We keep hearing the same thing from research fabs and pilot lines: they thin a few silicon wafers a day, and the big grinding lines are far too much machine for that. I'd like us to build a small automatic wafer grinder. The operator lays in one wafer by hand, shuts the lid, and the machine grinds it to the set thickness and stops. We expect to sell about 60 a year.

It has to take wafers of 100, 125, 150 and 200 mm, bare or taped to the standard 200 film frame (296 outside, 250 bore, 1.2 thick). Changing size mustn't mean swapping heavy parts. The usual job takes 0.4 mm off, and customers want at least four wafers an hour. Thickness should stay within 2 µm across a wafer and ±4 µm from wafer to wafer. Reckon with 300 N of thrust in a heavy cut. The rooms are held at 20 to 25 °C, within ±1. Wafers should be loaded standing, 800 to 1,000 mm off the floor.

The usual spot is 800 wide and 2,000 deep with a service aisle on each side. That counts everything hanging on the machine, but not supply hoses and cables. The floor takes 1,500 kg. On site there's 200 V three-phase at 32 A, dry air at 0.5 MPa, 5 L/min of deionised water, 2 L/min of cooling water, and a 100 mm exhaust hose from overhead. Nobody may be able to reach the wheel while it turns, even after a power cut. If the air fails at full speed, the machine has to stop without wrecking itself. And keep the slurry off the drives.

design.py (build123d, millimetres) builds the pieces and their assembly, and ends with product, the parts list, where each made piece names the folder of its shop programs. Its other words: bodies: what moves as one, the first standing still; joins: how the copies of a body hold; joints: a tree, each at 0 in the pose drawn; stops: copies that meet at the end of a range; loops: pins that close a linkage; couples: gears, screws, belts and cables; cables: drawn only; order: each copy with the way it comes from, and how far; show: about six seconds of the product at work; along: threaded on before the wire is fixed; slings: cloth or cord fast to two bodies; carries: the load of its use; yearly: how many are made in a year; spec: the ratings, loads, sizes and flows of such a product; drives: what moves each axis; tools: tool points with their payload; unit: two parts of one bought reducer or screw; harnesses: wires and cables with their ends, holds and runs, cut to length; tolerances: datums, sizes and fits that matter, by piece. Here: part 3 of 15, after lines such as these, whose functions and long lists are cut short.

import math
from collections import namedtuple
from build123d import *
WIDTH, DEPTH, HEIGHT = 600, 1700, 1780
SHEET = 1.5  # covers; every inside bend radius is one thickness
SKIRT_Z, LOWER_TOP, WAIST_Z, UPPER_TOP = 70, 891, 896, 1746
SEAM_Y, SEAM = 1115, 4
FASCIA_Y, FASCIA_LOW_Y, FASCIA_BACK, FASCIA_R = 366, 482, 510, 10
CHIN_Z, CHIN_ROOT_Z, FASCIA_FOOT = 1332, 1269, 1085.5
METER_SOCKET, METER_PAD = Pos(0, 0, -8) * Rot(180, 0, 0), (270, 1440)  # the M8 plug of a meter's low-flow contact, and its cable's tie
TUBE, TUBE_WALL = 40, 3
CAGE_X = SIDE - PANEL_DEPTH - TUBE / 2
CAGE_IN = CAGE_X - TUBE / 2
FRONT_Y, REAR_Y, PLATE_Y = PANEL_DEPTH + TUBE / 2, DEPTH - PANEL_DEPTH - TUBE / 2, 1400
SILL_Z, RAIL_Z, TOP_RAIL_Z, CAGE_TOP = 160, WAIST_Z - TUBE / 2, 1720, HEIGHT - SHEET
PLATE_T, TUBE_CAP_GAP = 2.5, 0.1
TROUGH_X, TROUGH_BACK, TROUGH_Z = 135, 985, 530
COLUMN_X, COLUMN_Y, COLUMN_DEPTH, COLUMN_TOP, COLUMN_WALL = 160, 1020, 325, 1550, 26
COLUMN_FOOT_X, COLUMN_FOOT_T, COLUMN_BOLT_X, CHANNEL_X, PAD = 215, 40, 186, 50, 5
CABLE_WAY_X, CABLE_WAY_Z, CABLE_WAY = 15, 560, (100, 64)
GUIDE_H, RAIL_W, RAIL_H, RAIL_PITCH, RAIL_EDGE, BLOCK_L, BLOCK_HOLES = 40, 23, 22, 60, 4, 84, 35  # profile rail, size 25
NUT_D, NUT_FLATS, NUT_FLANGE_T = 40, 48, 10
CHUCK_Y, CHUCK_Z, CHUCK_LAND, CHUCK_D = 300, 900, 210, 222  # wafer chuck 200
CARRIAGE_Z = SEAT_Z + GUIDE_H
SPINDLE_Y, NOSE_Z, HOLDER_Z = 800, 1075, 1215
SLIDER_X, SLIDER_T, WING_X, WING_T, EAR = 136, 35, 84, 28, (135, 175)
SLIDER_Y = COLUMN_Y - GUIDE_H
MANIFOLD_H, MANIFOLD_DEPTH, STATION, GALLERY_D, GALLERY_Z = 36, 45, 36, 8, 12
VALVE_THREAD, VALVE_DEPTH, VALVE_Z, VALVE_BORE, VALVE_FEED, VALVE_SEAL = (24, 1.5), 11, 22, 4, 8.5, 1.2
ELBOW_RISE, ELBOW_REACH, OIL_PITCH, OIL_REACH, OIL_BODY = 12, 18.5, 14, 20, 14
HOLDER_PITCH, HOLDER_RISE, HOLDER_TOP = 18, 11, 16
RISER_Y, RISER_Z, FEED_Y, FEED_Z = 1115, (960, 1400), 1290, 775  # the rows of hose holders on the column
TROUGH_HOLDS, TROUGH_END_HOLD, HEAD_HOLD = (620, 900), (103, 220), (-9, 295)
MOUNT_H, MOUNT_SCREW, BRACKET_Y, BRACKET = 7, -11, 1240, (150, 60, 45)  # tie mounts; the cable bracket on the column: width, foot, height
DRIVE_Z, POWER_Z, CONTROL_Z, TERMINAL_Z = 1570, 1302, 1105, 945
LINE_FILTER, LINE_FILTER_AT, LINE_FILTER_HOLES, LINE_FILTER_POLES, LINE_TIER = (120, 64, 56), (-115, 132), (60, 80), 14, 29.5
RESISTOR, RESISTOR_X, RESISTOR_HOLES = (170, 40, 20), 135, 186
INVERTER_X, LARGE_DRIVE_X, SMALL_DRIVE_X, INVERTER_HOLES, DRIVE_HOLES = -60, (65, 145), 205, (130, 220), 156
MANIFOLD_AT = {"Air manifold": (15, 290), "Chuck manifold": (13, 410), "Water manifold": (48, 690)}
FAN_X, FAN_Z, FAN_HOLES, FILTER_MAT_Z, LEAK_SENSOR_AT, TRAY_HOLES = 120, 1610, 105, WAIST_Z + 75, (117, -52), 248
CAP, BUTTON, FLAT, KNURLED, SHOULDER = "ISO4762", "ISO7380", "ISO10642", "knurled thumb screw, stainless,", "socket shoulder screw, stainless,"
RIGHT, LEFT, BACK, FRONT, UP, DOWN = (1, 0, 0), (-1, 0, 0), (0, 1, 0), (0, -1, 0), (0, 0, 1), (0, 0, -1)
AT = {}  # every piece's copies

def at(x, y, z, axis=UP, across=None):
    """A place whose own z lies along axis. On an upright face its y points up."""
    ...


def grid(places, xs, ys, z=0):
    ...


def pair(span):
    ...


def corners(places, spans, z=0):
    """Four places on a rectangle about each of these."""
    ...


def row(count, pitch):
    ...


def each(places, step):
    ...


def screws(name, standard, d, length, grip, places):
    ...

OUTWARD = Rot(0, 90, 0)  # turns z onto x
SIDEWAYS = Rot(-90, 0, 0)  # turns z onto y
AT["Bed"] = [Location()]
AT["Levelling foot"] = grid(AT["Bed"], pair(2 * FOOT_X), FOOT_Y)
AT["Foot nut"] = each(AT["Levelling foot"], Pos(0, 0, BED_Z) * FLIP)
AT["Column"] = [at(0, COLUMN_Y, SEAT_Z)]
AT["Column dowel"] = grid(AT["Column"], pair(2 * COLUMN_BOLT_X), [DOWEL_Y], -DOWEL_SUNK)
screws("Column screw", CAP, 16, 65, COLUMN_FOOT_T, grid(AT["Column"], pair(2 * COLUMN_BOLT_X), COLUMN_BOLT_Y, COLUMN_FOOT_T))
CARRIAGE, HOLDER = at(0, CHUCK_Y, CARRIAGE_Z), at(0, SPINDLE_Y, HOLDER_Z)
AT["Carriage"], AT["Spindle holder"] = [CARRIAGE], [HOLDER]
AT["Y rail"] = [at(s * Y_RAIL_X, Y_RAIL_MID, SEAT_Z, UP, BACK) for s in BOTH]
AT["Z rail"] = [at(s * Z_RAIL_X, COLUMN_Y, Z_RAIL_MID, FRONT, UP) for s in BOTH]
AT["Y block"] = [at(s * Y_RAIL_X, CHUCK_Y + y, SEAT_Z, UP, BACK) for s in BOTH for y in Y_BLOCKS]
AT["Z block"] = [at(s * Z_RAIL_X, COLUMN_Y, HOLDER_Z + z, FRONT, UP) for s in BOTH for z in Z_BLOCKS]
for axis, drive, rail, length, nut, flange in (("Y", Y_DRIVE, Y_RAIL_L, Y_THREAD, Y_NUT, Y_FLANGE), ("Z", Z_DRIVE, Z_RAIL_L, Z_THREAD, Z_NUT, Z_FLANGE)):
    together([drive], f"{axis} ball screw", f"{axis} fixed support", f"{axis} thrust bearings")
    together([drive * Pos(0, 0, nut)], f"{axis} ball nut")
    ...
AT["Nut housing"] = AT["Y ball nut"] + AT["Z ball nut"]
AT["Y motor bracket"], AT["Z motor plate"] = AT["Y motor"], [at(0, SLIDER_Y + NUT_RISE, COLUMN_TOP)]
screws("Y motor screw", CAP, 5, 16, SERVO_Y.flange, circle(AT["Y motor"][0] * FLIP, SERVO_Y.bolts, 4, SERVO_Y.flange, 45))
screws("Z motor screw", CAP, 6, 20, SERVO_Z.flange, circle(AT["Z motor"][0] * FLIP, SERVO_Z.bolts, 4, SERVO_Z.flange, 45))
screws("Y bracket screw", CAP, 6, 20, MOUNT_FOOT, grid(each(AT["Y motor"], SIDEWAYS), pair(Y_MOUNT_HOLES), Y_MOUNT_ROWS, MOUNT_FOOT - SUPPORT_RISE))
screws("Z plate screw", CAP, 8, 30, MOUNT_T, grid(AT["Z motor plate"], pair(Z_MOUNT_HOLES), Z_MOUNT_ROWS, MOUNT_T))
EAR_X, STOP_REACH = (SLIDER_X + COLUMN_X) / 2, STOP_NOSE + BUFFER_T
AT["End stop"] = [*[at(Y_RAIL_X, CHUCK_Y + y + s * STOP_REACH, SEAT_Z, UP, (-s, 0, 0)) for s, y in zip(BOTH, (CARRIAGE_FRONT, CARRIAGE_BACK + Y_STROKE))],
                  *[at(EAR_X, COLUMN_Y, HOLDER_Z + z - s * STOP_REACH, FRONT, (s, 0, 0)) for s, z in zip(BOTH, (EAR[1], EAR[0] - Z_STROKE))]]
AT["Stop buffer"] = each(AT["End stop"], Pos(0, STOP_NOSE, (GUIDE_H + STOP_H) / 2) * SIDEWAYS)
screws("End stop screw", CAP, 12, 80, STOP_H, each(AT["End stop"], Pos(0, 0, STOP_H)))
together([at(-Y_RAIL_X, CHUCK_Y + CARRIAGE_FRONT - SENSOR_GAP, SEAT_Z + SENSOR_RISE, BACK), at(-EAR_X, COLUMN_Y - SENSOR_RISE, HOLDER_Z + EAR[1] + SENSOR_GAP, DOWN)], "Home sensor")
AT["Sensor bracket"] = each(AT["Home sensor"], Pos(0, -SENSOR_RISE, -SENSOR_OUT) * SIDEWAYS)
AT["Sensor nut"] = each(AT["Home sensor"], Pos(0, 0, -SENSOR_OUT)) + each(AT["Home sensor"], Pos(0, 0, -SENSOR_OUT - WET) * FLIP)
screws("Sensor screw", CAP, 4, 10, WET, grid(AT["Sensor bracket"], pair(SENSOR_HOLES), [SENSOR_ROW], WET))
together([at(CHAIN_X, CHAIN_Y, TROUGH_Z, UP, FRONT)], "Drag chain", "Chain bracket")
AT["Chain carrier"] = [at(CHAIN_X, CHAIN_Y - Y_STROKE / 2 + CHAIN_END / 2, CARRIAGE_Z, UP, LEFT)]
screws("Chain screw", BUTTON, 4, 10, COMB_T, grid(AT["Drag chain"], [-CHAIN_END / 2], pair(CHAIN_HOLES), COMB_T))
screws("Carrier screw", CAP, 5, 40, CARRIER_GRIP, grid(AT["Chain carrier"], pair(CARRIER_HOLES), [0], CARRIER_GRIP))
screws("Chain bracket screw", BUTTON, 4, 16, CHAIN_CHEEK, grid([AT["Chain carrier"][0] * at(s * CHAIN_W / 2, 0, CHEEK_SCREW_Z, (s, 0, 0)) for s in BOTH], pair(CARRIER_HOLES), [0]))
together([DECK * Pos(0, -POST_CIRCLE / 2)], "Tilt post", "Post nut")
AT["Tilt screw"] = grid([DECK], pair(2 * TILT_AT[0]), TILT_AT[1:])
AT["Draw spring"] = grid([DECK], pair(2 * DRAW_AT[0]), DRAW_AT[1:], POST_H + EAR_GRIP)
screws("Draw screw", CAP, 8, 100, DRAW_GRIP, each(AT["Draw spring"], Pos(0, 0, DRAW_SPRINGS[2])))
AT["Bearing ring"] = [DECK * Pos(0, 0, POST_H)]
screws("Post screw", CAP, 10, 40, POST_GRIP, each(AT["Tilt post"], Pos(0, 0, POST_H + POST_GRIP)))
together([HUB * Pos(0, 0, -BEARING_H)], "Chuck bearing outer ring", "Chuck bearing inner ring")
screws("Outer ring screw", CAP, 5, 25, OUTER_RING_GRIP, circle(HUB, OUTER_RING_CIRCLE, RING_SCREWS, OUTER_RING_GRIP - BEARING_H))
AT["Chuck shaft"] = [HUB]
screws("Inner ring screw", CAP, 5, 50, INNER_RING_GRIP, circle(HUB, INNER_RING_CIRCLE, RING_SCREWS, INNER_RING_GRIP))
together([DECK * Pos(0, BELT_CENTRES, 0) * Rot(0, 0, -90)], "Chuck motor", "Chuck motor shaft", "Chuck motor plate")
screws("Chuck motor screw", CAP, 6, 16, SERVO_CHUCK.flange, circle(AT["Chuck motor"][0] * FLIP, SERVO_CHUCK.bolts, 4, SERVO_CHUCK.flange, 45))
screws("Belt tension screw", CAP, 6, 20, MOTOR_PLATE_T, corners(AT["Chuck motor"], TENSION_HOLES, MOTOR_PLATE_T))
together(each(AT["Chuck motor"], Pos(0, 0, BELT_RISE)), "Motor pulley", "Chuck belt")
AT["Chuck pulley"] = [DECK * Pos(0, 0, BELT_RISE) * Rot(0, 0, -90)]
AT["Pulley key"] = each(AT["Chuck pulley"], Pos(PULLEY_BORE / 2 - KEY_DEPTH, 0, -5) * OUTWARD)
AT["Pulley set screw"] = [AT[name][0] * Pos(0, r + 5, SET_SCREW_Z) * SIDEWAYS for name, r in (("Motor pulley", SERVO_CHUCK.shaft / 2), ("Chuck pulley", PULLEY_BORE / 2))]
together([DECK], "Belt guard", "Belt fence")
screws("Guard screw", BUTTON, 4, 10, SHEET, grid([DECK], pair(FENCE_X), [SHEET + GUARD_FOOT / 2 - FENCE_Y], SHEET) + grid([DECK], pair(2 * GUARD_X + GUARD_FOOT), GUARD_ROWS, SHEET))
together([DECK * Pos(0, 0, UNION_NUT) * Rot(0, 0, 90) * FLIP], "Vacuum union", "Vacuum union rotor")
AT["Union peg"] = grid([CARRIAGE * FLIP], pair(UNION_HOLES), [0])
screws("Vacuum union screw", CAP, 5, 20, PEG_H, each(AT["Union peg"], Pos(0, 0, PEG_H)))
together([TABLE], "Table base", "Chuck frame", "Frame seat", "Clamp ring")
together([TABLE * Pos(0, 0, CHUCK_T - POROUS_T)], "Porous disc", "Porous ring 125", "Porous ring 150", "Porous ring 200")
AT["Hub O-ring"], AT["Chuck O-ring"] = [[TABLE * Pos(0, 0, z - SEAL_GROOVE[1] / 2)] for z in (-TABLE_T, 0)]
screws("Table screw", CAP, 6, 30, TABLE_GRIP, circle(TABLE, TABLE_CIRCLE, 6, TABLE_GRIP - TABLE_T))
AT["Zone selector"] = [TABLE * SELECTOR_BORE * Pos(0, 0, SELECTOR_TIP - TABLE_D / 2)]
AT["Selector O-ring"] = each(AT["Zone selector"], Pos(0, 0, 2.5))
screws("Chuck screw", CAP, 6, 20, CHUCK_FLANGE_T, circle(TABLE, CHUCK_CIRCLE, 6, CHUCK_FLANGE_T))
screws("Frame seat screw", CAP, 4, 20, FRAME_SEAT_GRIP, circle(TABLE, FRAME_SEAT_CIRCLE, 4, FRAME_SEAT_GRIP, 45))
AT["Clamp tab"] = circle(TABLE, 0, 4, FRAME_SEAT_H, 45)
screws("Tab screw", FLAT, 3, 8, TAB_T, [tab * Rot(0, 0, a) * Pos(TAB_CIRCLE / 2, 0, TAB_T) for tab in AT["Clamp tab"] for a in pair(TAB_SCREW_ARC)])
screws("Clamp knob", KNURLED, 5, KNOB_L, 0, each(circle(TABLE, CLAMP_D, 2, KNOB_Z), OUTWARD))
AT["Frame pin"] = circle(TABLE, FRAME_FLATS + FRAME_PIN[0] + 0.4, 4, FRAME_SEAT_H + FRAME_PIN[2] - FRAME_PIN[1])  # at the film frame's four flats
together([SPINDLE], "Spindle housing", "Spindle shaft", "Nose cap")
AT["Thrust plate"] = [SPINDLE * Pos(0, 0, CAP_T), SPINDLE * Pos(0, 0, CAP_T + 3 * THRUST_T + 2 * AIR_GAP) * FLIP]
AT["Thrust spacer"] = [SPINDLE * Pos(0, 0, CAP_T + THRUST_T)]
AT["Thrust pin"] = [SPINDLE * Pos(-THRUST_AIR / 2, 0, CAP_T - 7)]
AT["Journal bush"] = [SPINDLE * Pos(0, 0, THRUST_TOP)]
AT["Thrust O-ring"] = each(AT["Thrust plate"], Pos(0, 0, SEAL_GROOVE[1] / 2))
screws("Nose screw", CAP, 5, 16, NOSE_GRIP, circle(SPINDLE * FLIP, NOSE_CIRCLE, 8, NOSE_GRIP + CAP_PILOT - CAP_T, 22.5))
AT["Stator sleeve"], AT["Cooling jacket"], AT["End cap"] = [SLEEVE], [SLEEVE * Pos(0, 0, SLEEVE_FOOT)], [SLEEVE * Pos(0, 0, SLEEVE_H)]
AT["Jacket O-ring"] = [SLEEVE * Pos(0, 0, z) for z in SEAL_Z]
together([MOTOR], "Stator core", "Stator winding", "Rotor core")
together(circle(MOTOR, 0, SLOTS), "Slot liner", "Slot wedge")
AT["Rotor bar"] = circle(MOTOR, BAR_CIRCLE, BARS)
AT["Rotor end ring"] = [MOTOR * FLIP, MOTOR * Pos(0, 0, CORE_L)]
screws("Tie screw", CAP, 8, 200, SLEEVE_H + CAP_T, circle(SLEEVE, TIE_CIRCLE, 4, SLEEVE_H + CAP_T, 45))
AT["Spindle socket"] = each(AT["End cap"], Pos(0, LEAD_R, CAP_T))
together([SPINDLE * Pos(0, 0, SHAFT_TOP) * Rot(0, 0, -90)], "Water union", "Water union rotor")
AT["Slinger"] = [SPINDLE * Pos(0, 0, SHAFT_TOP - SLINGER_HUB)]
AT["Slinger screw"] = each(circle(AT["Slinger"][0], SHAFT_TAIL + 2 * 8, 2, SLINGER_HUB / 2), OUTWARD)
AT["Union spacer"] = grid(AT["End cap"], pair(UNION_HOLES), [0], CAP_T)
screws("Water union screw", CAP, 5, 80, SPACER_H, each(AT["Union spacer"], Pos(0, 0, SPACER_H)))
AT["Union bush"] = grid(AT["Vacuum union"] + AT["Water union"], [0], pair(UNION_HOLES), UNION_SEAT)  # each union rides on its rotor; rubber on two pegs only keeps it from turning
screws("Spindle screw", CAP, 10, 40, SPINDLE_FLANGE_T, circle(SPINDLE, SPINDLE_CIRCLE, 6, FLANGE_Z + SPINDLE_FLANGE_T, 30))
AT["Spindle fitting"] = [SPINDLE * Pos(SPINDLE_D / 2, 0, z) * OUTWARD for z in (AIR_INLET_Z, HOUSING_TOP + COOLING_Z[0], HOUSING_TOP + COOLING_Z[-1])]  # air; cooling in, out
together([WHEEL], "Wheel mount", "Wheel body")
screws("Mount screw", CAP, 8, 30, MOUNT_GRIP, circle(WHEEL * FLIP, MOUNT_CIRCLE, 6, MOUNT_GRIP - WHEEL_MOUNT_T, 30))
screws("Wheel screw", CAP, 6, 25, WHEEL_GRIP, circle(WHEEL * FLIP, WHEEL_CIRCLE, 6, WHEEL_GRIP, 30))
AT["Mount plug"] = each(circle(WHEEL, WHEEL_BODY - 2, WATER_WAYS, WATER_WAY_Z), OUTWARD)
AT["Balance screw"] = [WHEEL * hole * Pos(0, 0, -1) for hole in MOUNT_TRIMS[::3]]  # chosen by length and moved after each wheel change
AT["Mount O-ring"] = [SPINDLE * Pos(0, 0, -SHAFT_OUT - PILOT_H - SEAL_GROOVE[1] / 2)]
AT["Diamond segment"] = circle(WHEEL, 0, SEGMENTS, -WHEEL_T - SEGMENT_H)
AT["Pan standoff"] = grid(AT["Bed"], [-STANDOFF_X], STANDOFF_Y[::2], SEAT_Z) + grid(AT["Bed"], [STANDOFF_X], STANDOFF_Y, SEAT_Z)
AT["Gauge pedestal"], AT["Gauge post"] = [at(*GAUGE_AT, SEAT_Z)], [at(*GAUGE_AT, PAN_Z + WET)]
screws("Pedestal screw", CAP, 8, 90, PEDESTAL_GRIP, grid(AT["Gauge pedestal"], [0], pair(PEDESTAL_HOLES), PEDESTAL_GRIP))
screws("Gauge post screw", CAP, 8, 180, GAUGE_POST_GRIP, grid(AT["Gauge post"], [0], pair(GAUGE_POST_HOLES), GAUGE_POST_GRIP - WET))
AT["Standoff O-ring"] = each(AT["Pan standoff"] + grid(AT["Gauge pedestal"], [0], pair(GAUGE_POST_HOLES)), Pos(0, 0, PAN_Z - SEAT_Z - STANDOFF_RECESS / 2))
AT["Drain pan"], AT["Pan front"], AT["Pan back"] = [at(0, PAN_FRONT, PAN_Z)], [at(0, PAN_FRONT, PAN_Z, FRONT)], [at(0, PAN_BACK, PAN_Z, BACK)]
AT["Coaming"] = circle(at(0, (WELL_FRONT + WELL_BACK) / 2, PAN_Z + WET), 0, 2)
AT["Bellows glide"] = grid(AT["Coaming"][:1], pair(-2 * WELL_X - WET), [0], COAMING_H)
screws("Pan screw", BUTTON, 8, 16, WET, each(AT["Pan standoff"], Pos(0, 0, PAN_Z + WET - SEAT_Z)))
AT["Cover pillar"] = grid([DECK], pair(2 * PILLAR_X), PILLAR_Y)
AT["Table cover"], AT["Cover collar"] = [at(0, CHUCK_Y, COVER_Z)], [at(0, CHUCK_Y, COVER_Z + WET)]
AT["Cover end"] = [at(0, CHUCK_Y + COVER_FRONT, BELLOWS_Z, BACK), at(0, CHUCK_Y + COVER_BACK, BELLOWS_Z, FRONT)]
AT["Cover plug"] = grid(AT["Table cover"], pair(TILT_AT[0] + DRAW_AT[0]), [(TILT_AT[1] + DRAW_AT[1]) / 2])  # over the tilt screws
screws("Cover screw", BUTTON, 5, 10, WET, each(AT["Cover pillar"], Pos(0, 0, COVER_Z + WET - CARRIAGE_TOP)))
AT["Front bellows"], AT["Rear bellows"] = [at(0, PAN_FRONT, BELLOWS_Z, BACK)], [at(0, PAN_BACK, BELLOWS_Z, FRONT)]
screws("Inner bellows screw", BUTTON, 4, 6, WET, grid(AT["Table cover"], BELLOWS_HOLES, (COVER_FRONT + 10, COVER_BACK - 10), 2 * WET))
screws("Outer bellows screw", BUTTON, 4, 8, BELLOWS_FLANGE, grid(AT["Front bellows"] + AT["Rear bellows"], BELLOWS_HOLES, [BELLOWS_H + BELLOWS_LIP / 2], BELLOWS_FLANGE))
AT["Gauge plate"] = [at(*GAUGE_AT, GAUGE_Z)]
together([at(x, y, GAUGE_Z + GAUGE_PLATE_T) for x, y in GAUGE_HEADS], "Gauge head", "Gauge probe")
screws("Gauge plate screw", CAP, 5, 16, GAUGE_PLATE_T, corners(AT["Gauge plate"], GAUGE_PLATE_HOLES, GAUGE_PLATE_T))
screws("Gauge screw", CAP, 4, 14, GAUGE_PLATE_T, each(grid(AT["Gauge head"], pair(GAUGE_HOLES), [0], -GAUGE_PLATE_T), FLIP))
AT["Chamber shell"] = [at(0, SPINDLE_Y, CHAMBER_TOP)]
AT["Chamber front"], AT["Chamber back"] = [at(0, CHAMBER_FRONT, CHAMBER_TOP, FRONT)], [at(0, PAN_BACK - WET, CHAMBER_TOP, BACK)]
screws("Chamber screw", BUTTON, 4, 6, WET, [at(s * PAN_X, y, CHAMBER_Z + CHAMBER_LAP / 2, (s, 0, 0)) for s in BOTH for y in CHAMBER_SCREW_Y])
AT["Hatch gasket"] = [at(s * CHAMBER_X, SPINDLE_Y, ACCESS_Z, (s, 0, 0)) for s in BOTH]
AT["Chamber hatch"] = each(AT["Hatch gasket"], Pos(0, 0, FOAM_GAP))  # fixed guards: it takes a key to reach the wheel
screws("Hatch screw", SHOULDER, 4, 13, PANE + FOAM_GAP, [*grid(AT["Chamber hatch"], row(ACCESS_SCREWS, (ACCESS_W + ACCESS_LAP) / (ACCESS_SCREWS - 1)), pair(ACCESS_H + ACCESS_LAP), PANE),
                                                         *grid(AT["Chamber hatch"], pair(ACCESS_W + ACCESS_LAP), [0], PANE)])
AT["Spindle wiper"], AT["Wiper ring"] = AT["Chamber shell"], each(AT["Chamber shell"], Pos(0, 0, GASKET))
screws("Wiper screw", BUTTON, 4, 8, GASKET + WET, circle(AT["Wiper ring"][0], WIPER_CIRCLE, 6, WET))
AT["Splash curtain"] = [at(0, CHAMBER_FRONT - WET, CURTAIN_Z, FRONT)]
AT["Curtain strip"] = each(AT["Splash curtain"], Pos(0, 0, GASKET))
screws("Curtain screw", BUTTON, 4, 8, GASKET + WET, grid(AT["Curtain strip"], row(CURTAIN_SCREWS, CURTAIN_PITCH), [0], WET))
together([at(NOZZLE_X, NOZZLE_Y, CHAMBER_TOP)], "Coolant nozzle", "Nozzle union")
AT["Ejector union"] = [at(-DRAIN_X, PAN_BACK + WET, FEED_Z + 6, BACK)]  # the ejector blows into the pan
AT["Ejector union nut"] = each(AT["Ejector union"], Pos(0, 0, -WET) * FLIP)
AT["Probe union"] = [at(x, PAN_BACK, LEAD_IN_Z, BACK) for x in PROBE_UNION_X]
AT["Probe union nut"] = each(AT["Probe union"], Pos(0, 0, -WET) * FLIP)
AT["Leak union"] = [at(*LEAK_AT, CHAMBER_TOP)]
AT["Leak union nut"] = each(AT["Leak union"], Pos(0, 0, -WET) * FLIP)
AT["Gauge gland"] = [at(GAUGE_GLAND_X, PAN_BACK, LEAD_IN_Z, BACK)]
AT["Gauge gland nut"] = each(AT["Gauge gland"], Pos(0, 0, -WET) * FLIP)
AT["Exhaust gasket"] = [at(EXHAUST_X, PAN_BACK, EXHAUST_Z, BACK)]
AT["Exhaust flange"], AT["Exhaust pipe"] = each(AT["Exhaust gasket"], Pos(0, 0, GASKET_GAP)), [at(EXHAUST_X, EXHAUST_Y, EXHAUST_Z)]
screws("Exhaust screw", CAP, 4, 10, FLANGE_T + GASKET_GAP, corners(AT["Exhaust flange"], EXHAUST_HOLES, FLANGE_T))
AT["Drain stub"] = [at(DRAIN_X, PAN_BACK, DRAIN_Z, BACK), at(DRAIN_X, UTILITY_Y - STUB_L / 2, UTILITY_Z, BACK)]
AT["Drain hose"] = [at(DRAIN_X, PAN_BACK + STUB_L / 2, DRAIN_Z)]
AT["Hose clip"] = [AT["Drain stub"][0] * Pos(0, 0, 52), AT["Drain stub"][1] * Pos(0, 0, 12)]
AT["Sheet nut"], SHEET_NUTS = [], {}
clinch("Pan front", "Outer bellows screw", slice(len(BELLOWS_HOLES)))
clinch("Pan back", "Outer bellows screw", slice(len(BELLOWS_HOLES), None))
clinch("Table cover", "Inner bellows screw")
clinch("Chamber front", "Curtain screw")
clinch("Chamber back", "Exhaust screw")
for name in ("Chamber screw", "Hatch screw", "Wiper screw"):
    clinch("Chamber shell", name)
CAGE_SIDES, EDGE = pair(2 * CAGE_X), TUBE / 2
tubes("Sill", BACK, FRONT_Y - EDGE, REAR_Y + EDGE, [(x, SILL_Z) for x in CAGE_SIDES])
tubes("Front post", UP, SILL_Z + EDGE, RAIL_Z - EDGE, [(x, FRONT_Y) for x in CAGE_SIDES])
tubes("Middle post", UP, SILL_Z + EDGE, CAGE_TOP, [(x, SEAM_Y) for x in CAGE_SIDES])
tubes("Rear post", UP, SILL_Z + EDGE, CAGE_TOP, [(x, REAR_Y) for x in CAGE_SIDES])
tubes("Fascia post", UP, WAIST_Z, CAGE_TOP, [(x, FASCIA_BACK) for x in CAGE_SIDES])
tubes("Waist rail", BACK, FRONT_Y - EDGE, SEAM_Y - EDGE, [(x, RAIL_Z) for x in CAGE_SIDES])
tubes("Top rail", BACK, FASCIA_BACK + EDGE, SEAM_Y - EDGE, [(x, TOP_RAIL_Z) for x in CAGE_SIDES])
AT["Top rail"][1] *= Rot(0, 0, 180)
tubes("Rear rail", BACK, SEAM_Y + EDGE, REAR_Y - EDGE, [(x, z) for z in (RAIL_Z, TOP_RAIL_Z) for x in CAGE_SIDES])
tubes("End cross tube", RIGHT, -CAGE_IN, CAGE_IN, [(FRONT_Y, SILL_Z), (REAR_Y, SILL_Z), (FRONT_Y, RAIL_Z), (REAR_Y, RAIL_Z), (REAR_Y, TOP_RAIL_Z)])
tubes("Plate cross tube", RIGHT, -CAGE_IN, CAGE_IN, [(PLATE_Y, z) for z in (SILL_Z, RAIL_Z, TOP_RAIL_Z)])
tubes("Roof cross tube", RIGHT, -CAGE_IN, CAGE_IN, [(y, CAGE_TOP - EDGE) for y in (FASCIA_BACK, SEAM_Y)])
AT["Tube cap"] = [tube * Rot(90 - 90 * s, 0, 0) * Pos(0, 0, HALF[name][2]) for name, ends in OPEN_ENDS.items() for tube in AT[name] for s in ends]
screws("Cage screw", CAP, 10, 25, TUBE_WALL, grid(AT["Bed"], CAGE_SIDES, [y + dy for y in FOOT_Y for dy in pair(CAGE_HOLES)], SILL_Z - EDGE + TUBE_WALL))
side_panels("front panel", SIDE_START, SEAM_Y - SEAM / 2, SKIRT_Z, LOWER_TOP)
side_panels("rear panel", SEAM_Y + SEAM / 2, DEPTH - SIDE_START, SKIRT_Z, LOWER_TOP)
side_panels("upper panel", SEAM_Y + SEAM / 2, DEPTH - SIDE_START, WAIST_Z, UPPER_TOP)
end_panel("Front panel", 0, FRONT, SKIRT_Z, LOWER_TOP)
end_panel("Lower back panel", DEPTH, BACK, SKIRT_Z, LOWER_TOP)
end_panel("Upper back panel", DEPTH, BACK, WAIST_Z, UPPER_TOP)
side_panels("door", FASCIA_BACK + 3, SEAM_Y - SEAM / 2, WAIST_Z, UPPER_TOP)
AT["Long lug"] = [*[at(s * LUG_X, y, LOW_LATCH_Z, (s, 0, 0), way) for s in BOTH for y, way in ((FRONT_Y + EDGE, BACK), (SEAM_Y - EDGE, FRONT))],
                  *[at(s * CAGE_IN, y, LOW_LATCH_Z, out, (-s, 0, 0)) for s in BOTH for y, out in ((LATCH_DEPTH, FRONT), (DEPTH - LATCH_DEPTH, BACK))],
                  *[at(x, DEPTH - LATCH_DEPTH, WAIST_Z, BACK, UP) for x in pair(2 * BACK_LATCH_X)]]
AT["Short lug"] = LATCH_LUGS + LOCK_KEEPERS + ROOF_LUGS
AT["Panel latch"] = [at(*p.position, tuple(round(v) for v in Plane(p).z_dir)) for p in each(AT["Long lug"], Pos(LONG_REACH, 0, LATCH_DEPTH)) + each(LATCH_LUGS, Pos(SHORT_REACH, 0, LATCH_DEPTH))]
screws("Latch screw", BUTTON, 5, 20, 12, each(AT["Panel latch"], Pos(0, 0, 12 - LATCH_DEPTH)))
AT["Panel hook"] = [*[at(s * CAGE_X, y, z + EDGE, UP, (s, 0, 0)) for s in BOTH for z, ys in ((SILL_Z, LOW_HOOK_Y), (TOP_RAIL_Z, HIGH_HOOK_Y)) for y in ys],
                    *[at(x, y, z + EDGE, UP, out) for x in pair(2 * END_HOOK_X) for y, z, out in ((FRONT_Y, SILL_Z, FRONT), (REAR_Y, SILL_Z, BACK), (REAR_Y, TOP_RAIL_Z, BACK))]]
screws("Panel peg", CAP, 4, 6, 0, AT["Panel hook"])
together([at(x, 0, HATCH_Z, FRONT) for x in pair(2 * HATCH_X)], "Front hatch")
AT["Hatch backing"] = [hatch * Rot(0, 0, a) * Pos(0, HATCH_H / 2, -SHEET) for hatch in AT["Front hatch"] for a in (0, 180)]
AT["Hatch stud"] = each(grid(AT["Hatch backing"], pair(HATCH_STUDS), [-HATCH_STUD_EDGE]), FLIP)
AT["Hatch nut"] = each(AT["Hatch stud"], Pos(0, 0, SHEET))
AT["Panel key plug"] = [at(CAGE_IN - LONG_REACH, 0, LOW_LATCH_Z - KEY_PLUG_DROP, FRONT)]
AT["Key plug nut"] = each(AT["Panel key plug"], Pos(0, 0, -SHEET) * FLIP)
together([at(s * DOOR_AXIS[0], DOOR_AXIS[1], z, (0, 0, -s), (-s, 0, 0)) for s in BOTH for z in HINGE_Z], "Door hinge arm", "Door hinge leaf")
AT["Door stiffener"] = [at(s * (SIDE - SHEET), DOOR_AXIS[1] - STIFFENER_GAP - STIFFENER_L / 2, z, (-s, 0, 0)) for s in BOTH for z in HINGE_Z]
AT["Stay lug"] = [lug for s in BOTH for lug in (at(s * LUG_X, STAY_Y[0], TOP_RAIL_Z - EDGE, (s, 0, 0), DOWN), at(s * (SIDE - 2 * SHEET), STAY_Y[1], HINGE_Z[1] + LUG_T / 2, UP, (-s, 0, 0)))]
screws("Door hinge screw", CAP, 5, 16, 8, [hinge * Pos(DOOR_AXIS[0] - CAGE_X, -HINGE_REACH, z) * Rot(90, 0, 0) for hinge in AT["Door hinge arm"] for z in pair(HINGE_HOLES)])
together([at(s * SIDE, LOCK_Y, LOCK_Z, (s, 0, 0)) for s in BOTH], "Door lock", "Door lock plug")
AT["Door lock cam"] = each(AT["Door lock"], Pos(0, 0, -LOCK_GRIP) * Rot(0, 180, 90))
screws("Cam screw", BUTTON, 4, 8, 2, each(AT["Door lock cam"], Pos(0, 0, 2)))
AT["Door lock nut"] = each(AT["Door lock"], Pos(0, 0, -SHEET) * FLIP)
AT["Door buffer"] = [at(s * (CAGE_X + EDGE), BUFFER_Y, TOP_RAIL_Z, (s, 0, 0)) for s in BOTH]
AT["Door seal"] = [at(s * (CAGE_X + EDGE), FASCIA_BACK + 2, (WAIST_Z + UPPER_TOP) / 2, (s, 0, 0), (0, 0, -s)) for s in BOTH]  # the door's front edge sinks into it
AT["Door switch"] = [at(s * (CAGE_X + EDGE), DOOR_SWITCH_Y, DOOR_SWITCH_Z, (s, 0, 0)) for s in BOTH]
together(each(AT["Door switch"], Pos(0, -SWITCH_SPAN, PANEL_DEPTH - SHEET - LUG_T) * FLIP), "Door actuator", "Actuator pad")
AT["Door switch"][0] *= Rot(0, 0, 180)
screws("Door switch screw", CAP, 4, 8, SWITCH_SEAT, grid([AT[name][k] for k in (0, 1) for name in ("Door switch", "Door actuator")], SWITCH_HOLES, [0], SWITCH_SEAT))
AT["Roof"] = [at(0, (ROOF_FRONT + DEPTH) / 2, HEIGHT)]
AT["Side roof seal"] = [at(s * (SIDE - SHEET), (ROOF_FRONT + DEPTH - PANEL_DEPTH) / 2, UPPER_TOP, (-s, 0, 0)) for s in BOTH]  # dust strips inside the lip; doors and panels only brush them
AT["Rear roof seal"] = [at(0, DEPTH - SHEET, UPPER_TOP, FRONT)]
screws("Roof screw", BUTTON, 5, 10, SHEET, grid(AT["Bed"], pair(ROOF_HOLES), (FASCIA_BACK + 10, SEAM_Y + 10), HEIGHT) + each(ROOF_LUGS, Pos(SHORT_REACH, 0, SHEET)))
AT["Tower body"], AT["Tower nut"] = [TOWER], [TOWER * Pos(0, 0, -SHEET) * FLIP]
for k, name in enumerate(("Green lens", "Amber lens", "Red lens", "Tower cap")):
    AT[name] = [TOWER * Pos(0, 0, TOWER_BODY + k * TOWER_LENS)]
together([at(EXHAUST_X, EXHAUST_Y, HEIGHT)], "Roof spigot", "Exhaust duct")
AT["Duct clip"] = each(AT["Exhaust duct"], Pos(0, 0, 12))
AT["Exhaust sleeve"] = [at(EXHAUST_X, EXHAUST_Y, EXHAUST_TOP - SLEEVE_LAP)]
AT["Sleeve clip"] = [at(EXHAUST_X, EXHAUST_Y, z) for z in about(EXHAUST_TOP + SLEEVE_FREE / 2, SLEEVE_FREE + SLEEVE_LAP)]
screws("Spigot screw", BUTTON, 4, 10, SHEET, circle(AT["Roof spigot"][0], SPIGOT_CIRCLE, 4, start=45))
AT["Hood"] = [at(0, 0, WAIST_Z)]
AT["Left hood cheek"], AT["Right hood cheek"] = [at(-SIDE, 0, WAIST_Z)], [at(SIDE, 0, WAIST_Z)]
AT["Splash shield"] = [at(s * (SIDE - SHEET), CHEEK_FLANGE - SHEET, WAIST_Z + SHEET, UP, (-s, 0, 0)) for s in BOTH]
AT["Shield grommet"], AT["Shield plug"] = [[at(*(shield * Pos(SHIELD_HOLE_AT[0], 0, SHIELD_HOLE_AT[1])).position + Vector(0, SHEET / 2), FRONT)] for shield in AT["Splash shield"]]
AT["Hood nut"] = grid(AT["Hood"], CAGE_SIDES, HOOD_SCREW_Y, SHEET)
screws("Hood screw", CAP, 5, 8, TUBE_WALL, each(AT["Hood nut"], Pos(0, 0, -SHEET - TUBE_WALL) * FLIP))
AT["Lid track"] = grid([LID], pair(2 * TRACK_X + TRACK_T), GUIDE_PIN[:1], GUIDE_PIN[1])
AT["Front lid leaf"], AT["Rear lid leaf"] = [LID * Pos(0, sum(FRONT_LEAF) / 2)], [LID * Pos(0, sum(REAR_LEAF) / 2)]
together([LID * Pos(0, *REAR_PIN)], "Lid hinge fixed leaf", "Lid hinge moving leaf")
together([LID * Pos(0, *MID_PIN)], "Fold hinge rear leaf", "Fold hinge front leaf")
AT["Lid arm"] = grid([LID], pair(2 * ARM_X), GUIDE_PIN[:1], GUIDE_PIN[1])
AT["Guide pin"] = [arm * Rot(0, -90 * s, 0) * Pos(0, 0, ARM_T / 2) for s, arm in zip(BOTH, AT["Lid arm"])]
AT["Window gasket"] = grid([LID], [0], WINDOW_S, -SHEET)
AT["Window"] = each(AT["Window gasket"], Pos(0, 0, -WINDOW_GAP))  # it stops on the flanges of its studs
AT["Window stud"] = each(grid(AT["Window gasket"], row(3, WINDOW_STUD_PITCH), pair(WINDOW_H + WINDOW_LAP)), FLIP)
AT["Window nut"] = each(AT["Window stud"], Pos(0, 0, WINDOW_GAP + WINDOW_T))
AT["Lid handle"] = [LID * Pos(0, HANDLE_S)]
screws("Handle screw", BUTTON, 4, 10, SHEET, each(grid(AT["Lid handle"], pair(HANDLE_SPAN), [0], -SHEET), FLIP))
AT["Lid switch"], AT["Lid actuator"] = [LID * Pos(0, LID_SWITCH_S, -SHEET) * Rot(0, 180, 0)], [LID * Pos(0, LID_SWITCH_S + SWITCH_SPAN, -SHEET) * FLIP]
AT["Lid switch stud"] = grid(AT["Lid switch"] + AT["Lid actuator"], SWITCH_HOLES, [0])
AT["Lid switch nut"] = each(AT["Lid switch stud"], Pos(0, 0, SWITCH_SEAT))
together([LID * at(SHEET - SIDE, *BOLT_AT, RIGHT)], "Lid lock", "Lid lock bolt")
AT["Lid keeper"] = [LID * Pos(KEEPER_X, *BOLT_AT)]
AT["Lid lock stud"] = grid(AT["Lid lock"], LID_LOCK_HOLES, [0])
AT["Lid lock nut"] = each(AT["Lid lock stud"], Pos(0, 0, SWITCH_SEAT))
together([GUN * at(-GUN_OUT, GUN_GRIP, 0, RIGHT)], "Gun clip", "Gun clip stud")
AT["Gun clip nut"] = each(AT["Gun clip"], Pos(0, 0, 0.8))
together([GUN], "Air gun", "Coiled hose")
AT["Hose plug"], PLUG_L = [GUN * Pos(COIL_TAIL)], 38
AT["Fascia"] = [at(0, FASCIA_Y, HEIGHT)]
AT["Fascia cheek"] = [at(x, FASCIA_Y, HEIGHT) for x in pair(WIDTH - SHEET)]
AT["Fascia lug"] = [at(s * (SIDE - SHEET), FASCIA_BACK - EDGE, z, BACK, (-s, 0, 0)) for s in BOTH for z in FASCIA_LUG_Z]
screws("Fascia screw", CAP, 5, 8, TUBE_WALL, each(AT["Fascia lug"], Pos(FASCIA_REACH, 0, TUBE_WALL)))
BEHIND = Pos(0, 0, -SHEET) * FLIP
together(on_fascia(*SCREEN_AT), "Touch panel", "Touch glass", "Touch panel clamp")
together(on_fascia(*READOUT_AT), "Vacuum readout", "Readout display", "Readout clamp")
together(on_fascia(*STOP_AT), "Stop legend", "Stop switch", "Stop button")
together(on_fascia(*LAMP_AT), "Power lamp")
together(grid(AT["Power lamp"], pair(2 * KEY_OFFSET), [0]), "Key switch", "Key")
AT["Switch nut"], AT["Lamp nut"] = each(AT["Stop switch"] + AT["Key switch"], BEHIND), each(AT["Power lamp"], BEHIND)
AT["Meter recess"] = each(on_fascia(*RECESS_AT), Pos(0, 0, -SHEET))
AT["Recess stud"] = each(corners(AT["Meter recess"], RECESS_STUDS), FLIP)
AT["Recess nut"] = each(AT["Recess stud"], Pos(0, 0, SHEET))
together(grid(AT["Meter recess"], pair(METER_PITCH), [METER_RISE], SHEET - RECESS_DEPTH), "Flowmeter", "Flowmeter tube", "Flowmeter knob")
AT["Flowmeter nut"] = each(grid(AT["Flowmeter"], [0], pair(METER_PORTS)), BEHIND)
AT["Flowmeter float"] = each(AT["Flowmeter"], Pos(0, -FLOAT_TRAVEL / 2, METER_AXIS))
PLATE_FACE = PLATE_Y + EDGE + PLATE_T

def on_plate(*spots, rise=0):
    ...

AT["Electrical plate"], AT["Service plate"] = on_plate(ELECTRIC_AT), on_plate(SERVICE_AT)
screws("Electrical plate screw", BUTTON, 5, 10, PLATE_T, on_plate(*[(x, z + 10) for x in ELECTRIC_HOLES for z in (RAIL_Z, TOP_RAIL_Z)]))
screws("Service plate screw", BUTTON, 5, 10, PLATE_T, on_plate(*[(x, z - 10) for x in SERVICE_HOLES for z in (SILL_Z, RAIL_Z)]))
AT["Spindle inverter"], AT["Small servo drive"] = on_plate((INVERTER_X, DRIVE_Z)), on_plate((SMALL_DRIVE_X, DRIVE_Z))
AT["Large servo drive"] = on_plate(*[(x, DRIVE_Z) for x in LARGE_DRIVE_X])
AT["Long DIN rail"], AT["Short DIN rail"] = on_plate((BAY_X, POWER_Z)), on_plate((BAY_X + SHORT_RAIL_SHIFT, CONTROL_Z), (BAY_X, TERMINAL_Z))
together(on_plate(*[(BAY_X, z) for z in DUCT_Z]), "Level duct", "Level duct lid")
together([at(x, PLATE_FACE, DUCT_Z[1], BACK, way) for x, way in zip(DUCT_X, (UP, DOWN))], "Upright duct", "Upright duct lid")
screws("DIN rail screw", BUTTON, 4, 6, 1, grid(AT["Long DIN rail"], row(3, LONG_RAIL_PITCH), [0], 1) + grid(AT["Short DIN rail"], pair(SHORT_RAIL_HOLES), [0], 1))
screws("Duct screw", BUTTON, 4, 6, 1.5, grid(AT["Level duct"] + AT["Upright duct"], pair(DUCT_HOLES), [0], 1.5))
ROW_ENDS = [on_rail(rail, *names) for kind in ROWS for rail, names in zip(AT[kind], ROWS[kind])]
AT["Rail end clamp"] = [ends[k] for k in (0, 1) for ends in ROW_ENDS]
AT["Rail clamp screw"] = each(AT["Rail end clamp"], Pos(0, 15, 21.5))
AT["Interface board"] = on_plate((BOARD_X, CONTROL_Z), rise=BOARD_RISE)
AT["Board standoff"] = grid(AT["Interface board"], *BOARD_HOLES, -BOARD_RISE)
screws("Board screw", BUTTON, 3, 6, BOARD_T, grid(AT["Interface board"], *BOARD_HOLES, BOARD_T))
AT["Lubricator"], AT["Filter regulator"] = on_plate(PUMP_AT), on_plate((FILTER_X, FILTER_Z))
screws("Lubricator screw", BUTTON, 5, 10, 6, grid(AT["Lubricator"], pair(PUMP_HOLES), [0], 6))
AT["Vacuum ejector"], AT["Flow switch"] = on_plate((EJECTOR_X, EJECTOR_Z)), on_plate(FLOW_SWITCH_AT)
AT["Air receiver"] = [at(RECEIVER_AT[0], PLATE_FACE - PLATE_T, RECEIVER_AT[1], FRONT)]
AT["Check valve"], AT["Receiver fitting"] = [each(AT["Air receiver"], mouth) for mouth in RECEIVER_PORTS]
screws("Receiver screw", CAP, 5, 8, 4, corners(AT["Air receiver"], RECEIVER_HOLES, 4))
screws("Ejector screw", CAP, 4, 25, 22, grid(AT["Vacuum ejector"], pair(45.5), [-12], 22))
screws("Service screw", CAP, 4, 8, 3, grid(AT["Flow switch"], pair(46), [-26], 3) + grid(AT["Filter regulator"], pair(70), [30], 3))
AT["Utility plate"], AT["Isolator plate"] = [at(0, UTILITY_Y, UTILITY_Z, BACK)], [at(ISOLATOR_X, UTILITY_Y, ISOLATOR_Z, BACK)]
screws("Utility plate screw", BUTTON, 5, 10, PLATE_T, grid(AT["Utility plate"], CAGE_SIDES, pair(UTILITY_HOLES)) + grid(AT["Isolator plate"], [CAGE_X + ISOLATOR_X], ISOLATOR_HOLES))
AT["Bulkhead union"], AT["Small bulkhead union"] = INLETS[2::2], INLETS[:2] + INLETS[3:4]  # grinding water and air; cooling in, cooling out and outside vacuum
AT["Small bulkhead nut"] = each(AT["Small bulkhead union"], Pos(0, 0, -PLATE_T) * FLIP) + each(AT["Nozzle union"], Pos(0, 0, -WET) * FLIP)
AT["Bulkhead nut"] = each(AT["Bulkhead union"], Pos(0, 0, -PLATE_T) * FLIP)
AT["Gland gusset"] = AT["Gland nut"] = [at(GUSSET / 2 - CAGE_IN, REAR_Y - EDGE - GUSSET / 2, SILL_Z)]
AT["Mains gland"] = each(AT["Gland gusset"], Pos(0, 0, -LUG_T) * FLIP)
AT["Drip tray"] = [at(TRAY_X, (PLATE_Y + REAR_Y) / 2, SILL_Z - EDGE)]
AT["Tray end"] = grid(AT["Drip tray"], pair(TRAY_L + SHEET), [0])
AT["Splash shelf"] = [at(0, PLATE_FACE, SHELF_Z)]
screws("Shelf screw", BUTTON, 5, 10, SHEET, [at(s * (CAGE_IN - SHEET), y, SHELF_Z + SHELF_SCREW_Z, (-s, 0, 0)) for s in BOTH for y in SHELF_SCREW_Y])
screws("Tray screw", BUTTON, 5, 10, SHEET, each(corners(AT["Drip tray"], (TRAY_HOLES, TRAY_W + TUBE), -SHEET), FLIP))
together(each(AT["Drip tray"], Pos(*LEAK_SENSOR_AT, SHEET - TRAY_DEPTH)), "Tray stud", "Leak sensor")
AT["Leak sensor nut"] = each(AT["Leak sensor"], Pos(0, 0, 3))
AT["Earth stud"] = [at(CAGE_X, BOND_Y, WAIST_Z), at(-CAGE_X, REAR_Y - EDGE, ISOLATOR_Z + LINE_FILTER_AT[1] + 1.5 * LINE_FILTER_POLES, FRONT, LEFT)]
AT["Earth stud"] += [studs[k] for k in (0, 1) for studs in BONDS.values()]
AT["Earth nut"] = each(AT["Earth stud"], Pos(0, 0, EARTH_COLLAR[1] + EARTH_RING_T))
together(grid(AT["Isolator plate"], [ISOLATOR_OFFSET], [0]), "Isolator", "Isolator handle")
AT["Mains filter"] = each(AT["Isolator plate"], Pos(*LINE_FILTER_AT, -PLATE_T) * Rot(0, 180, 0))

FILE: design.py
AT["Braking resistor"] = [at(RESISTOR_X, REAR_Y - EDGE, TOP_RAIL_Z, FRONT)]  # in the air that leaves by the fan

screws("Drive screw", CAP, 4, 8, 3, [*corners(AT["Spindle inverter"], INVERTER_HOLES, 3), *grid(AT["Large servo drive"] + AT["Small servo drive"], [0], pair(DRIVE_HOLES), 3),
                                     *corners(AT["Mains filter"], LINE_FILTER_HOLES, 3), *grid(AT["Braking resistor"], pair(RESISTOR_HOLES), [0], 3)])
AT["Cabinet fan"] = [at(FAN_X, DEPTH - SHEET, FAN_Z, FRONT)]
screws("Fan screw", BUTTON, 4, 10, SHEET, each(grid(AT["Cabinet fan"], pair(FAN_HOLES), pair(FAN_HOLES)), BEHIND))
AT["Vent filter"] = [at(0, DEPTH - SHEET, FILTER_MAT_Z, FRONT)]

# Manifolds: the ports of each from right to left, with their fitting, and whether a valve lies between port and gallery
MANIFOLDS = {
    "Air manifold": {"bearing air": ("Line", False), "gun air": ("Gun", False), "blow-off air": ("Line", False), "ejector air": ("Line", True),
                     "rim probe": ("Pilot", True), "wafer probe": ("Pilot", True), "air": ("Inlet", False)},
    "Chuck manifold": {"readout": ("Pilot", False), "flush": ("Line", True), "blow-off": ("Line", True), "chuck": ("Line", False), "suction": ("Line", True), "outside vacuum": ("Line", True)},
    "Water manifold": {"nozzle water": ("Line", True), "wheel water": ("Line", True), "flush water": ("Line", False), "water": ("Inlet", False)}}
AT.update({name: on_plate(spot) for name, spot in MANIFOLD_AT.items()})
VALVE_SEAT = Pos(0, MANIFOLD_H / 2, VALVE_Z) * SIDEWAYS
FITTED, SEALS, PORTS, VALVES = {}, {}, {}, {}  # what screws into each manifold, and its O-rings; the fitting and the valve of each port


def manifold_length(name):
    return len(MANIFOLDS[name]) * STATION + 30


def screw_into(manifold, name, place):
    AT.setdefault(name, []).append(AT[manifold][0] * place)
    FITTED.setdefault(manifold, []).append(f"{name}-{len(AT[name])}")
    return FITTED[manifold][-1]


for name, ports in MANIFOLDS.items():
    for x, (use, (kind, switched)) in zip(row(len(ports), STATION), ports.items()):
        PORTS[use] = screw_into(name, f"{kind} fitting", Pos(x, 0, MANIFOLD_DEPTH))
        if switched:
            AT.setdefault("Valve O-ring", []).append(AT[name][0] * Pos(x, 0) * VALVE_SEAT * Pos(0, 0, VALVE_SEAL / 2 - VALVE_DEPTH))
            AT.setdefault("Collar O-ring", []).append(AT[name][0] * Pos(x, 0) * VALVE_SEAT * Pos(0, 0, VALVE_SEAL / 2))
            SEALS.setdefault(name, []).extend(f"{seal} O-ring-{len(VALVES) + 1}" for seal in ("Valve", "Collar"))
            VALVES[use] = screw_into(name, "Air valve" if name == "Air manifold" else "Water valve", Pos(x, 0) * VALVE_SEAT)
        if use == "air":
            screw_into(name, "Pressure switch", Pos(x, MANIFOLD_H / 2, GALLERY_Z) * SIDEWAYS)
    screw_into(name, "Gallery plug", Pos(manifold_length(name) / 2, 0, GALLERY_Z) * OUTWARD)
screws("Manifold screw", CAP, 5, 50, MANIFOLD_DEPTH, [p for name in MANIFOLDS for p in grid(AT[name], pair(manifold_length(name) - 28), [-11], MANIFOLD_DEPTH)])

# Oil: a distributor on each slide meters its four blocks and its nut
BLOCK_PORT, NUT_PORT = at(BLOCK_L / 2, 0, GUIDE_H - 8, RIGHT), at(0, NUT_FLATS / 2, -NUT_FLANGE_T / 2, BACK, DOWN)
for axis in "YZ":
    AT[f"{axis} block"] = [place * Rot(0, 0, 180 * (k % 2)) for k, place in enumerate(AT[f"{axis} block"])]  # the oil ports of a pair face each other
    AT[f"{axis} oil elbow"] = [at(*port.position, tuple(Plane(port).z_dir), RIGHT if port.position.X < 0 else LEFT) for port in each(AT[f"{axis} block"], BLOCK_PORT)] + each(AT[f"{axis} ball nut"], NUT_PORT)
AT["Oil distributor"] = [at(-45, CHUCK_Y + 68, CARRIAGE_Z, DOWN), at(0, SLIDER_Y, HOLDER_Z + 110, BACK, RIGHT)]
screws("Distributor screw", CAP, 4, 20, OIL_BODY, grid(AT["Oil distributor"], [0], pair(52), OIL_BODY))

# Twin holders for 8, 7 and 4 across, and mounts for cable ties; hoses and cables run along their y
HOLDS = {}


def holders(label, place, *kinds):
    """A row of twin holders. Keeps each one's copy and the place of each of its two slots."""
    for kind, spot in zip(kinds, grid([place], row(len(kinds), 2 * HOLDER_PITCH), [0])):
        AT.setdefault(kind, []).append(spot)
        HOLDS.setdefault(label, []).extend((f"{kind}-{len(AT[kind])}", slot * SIDEWAYS) for slot in grid([spot], pair(HOLDER_PITCH), [0], HOLDER_RISE))


THICK, THIN, CABLE = "Hose holder", "Tube holder", "Cable holder"
holders("head", HOLDER * at(SLIDER_X, *HEAD_HOLD, RIGHT), THICK, THICK)
holders("ear", at(EAR_X, SLIDER_Y, HOLDER_Z + sum(EAR) / 2, BACK, UP), THIN)
for label, y in zip(("trough front", "trough rear"), TROUGH_HOLDS):
    holders(label, at(CABLE_WAY_X, y, TROUGH_Z), CABLE, THICK, THIN)
holders("trough end", at(*TROUGH_END_HOLD, TROUGH_Z), THIN)
for label, z in zip(("riser foot", "riser top"), RISER_Z):
    holders(label, at(COLUMN_X + PAD, RISER_Y, z, RIGHT), THIN, THICK, THICK, THICK)
holders("right feed", at(COLUMN_X + PAD, FEED_Y, FEED_Z, RIGHT, UP), THIN, THICK, THICK, THICK)
holders("left feed", at(-COLUMN_X - PAD, FEED_Y, FEED_Z + 3 * HOLDER_PITCH, LEFT, UP), THIN)
for label, z in zip(("front", "rear"), pair(375)):
    holders(f"left rail {label}", at(-CAGE_IN, AT["Top rail"][0].position.Y + z, TOP_RAIL_Z, RIGHT, UP), THIN)
    holders(f"right rail {label}", at(CAGE_IN, AT["Top rail"][1].position.Y + z, TOP_RAIL_Z, LEFT, UP), THICK)
for label, x in zip(("roof left", "roof right"), pair(200)):
    holders(label, at(x, SEAM_Y, CAGE_TOP - TUBE, DOWN, BACK), THIN)
holders("plate", at(-90, PLATE_FACE, FEED_Z + 3 * HOLDER_PITCH, BACK, UP), THIN)
AT["Cable bracket"] = [at(0, BRACKET_Y, COLUMN_TOP)]
screws("Cable bracket screw", CAP, 5, 16, PLATE_T, grid(AT["Cable bracket"], pair(120), [BRACKET[1] - 10], PLATE_T))
holders("column top", at(0, BRACKET_Y, COLUMN_TOP + 30, FRONT), THIN, CABLE, CABLE)
SERVO_DRIVES = {"Z": "Large servo drive-1", "Chuck": "Large servo drive-2", "Y": "Small servo drive-1"}
for motor, drive in zip(SERVO_DRIVES, AT["Large servo drive"] + AT["Small servo drive"]):
    holders(f"over {motor} drive", at(drive.position.X, PLATE_Y, TOP_RAIL_Z + EDGE), CABLE)
AT["Tie mount"] = [at(-COLUMN_X - PAD, RISER_Y + 40, RISER_Z[1] + 5, LEFT), at(-COLUMN_X - PAD, FEED_Y - MOUNT_SCREW / 2, FEED_Z + HOLDER_PITCH, LEFT, UP)]  # spindle cable; ejector exhaust
for kind in (THICK, THIN, CABLE):
    screws(f"{kind} screw", BUTTON, 4, 25, HOLDER_TOP, each(AT[kind], Pos(0, 0, HOLDER_TOP)))
screws("Tie mount screw", BUTTON, 4, 10, 3, each(AT["Tie mount"], Pos(0, MOUNT_SCREW, 3)))
HOLDER_SCREWS = [f"{kind} screw" for kind in (THICK, THIN, CABLE, "Tie mount")]
PADS = {}


def pads(label, on, out, *spot):
    """A line of self-adhesive tie pads on a copy; the coordinate that it runs along is a list."""
    k = next(k for k, values in enumerate(spot) if isinstance(values, list))
    places = AT.setdefault("Tie pad", [])
    PADS[label] = on, [f"Tie pad-{len(places) + n + 1}" for n in range(len(spot[k]))]
    places += [at(*spot[:k], value, *spot[k + 1:], out, tuple(Vector((RIGHT, BACK, UP)[k]).cross(Vector(out)))) for value in spot[k]]


TRUNK_X, SERVICE_X, SERVICE_TOP, LOW_RAIL_Z = CAGE_IN + 14, 149, 853, [RAIL_Z + z for z in pair(12)]
VALVE_ROWS = {name: AT[name][0].position.Z + 82 for name in MANIFOLDS}
pads("service riser", "Service plate-1", BACK, SERVICE_X, PLATE_FACE, [440, 590, 730])
pads("leak", "Service plate-1", BACK, SERVICE_X, PLATE_FACE, [225, 352])
pads("service top", "Service plate-1", BACK, [80, -68], PLATE_FACE, SERVICE_TOP)
for name, xs in zip(MANIFOLDS, ([70], [-5], [20, -70])):
    pads(name, "Service plate-1", BACK, xs, PLATE_FACE, VALVE_ROWS[name])
pads("rear rail", "Rear rail-3", DOWN, -TRUNK_X, [1370, 1230], TOP_RAIL_Z - EDGE)
pads("top rail", "Top rail-1", DOWN, -TRUNK_X, [1000, 780, 640], TOP_RAIL_Z - EDGE)
pads("roof", "Roof cross tube-1", DOWN, [-130, 130], FASCIA_BACK, CAGE_TOP - TUBE)
pads("right door", "Top rail-2", DOWN, TRUNK_X, [620], TOP_RAIL_Z - EDGE)
pads("fascia post", "Fascia post-1", RIGHT, -CAGE_IN, FASCIA_BACK, [1560, 1420])
pads("fascia foot", "Fascia-1", BACK, [-150, 70], FASCIA_LOW_Y + SHEET, CHIN_ROOT_Z - 20)
pads("meters", "Fascia-1", BACK, METER_PAD[0], FASCIA_Y + SHEET, [METER_PAD[1]])
pads("hood post", "Fascia post-1", LEFT, -CAGE_X - EDGE, FASCIA_BACK - 8, [1270, 970])
pads("hood cheek", "Left hood cheek-1", UP, -CAGE_X - EDGE, [370, 100], WAIST_Z + SHEET)
pads("hood foot", "Hood-1", UP, [-160], 30, WAIST_Z + SHEET)
pads("waist rail", "Waist rail-1", DOWN, -TRUNK_X, [200, 520, 780, 1020], RAIL_Z - EDGE)
pads("middle post", "Middle post-1", RIGHT, -CAGE_IN, SEAM_Y, [1400, 1050])
pads("sensor rail", "Rear rail-1", RIGHT, -CAGE_IN, [1200, 1310], LOW_RAIL_Z[0])
pads("gauge rail", "Rear rail-1", RIGHT, -CAGE_IN, [1225, 1285], LOW_RAIL_Z[1])
pads("earth", "End cross tube-4", UP, [-110, 20], REAR_Y, WAIST_Z)
pads("fan post", "Rear post-2", LEFT, CAGE_IN, REAR_Y, [1440, 1220, 1000])
pads("fan plate", "Electrical plate-1", BACK, [140], PLATE_FACE, TERMINAL_Z - 43)
pads("bus", "Rear post-2", FRONT, TRUNK_X, REAR_Y - EDGE, [1320])

# ---------------------------------------------------------------- features

CUT = Mode.SUBTRACT


def block(x0, x1, y0, y1, z0, z1, mode=Mode.ADD):
    with Locations(((x0 + x1) / 2, (y0 + y1) / 2, (z0 + z1) / 2)):
        Box(abs(x1 - x0), abs(y1 - y0), abs(z1 - z0), mode=mode)


def rod(d, z0, z1, mode=Mode.ADD):
    with Locations((0, 0, (z0 + z1) / 2)):
        Cylinder(d / 2, abs(z1 - z0), mode=mode)


def ring(outer, inner, z0, z1, mode=Mode.ADD):
    turned((inner, z0), (outer, z0), (outer, z1), (inner, z1), mode=mode)


def outline(*points):
    """A face through the points; a third number rounds that corner."""
    face = Face(Wire.make_polygon([p[:2] for p in points]))
    for x, y, radius in (p for p in points if len(p) > 2):
        face = face.fillet_2d(radius, [face.vertices().sort_by_distance((x, y, 0))[0]])
    return face


def prism(face, start, end, plane=Plane.XY, mode=Mode.ADD):
    """Sketches a face on a plane, and extrudes it from start to end along the plane's normal."""
    with BuildPart() as feature:
        with BuildSketch(plane.offset(start)):
            add(face)
        extrude(amount=end - start, dir=plane.z_dir)
    add(feature.part, mode=mode)


def oblong(u0, u1, v0, v1, radius=0):
    return outline(*[(u, v, radius) if radius else (u, v) for u, v in ((u0, v0), (u1, v0), (u1, v1), (u0, v1))])


def rounded(x0, x1, y0, y1, z0, z1, radius, mode=Mode.ADD):
    """A cast block or a cored room, rounded all over."""
    box = Solid.make_box(abs(x1 - x0), abs(y1 - y0), abs(z1 - z0), Plane((min(x0, x1), min(y0, y1), min(z0, z1))))
    add(box.fillet(radius, box.edges()), mode=mode)


def symmetric(*half):
    """An outline from its right half."""
    return outline(*half, *[(-u, *rest) for u, *rest in half[::-1]])


def slab(w, h, z0, z1, radius=0, mode=Mode.ADD):
    prism(oblong(-w / 2, w / 2, -h / 2, h / 2, radius), z0, z1, mode=mode)


def slot(length, width, z0, z1, mode=Mode.ADD):
    """A round-ended bar along x; length is between the centres."""
    slab(length, width, z0, z1, mode=mode)
    with GridLocations(length, 0, 2, 1):
        rod(width, z0, z1, mode)


def hexagon(flats, z0, z1, mode=Mode.ADD):
    corner = flats / math.sqrt(3)
    prism(outline(*[(corner * math.cos(k * math.pi / 3), corner * math.sin(k * math.pi / 3)) for k in range(6)]), z0, z1, mode=mode)


def turned(*points, arc=360, mode=Mode.ADD):
    """Sketches a profile of (diameter, z), and revolves it about z; a third number rounds that corner."""
    with BuildPart() as feature:
        with BuildSketch(Plane.XZ.rotated((0, 0, -(arc % 360) / 2))):
            add(outline(*[(p[0] / 2, *p[1:]) for p in points]))
        revolve(axis=Axis.Z, revolution_arc=arc)
    add(feature.part, mode=mode)


def bent(thickness, *points):
    """The section of a folded sheet that lies left of the line through the points. A third number is that bend's outside radius."""
    ways = [(Vector(b[:2]) - Vector(a[:2])).normalized() for a, b in zip(points, points[1:])]
    near, far = [], []
    for point, before, after in zip(points, [ways[0], *ways], [*ways, ways[-1]]):
        mitre = Vector(-before.Y - after.Y, before.X + after.X) * (thickness / (1 + before.dot(after)))
        outside = point[2] if len(point) > 2 else 2 * thickness
        turn = before.cross(after).Z
        radii = [(outside,), (outside - thickness,)][::1 if turn > 0 else -1] if abs(turn) > 1e-9 else [(), ()]
        near.append((*point[:2], *radii[0]))
        far.append((point[0] + mitre.X, point[1] + mitre.Y, *radii[1]))
    return outline(*near, *far[::-1])


def pan(w, h, side_depth, end_depth, end_width=None):
    """A sheet with its face on z = 0 and four returns toward -z, relieved at the corners."""
    x, y, relief = w / 2, h / 2, 2 * SHEET
    reach = end_width / 2 if end_width else x - relief
    prism(bent(SHEET, (x, -side_depth), (x, 0), (-x, 0), (-x, -side_depth)), relief - y, y - relief, Plane.XZ)
    prism(bent(SHEET, (y, -end_depth), (y, 0), (-y, 0), (-y, -end_depth)), -reach, reach, Plane.YZ)


def pipe(outer, inner, radius, *points):
    """A bent tube or rod through the points."""
    with BuildLine() as line:
        FilletPolyline(*points, radius=radius)
    start = Plane(points[0], z_dir=Vector(points[1]) - Vector(points[0]))
    add(Solid.sweep(Face(Wire.make_circle(outer / 2, start), [Wire.make_circle(inner / 2, start)] if inner else []), line.wire()))


def seats(piece, *names, reach=1):
    """The places of the named pieces that lie on this one, in its own coordinates."""
    box, found = Compound(solids()).bounding_box(optimal=False), {}
    for own in AT[piece]:
        for place in (own.inverse() * p for name in names for p in AT[name]):
            if all(low - reach <= v <= high + reach for low, v, high in zip(box.min, place.position, box.max)):
                found.setdefault(tuple(round(v, 2) for v in place.position), place)
    return list(found.values())
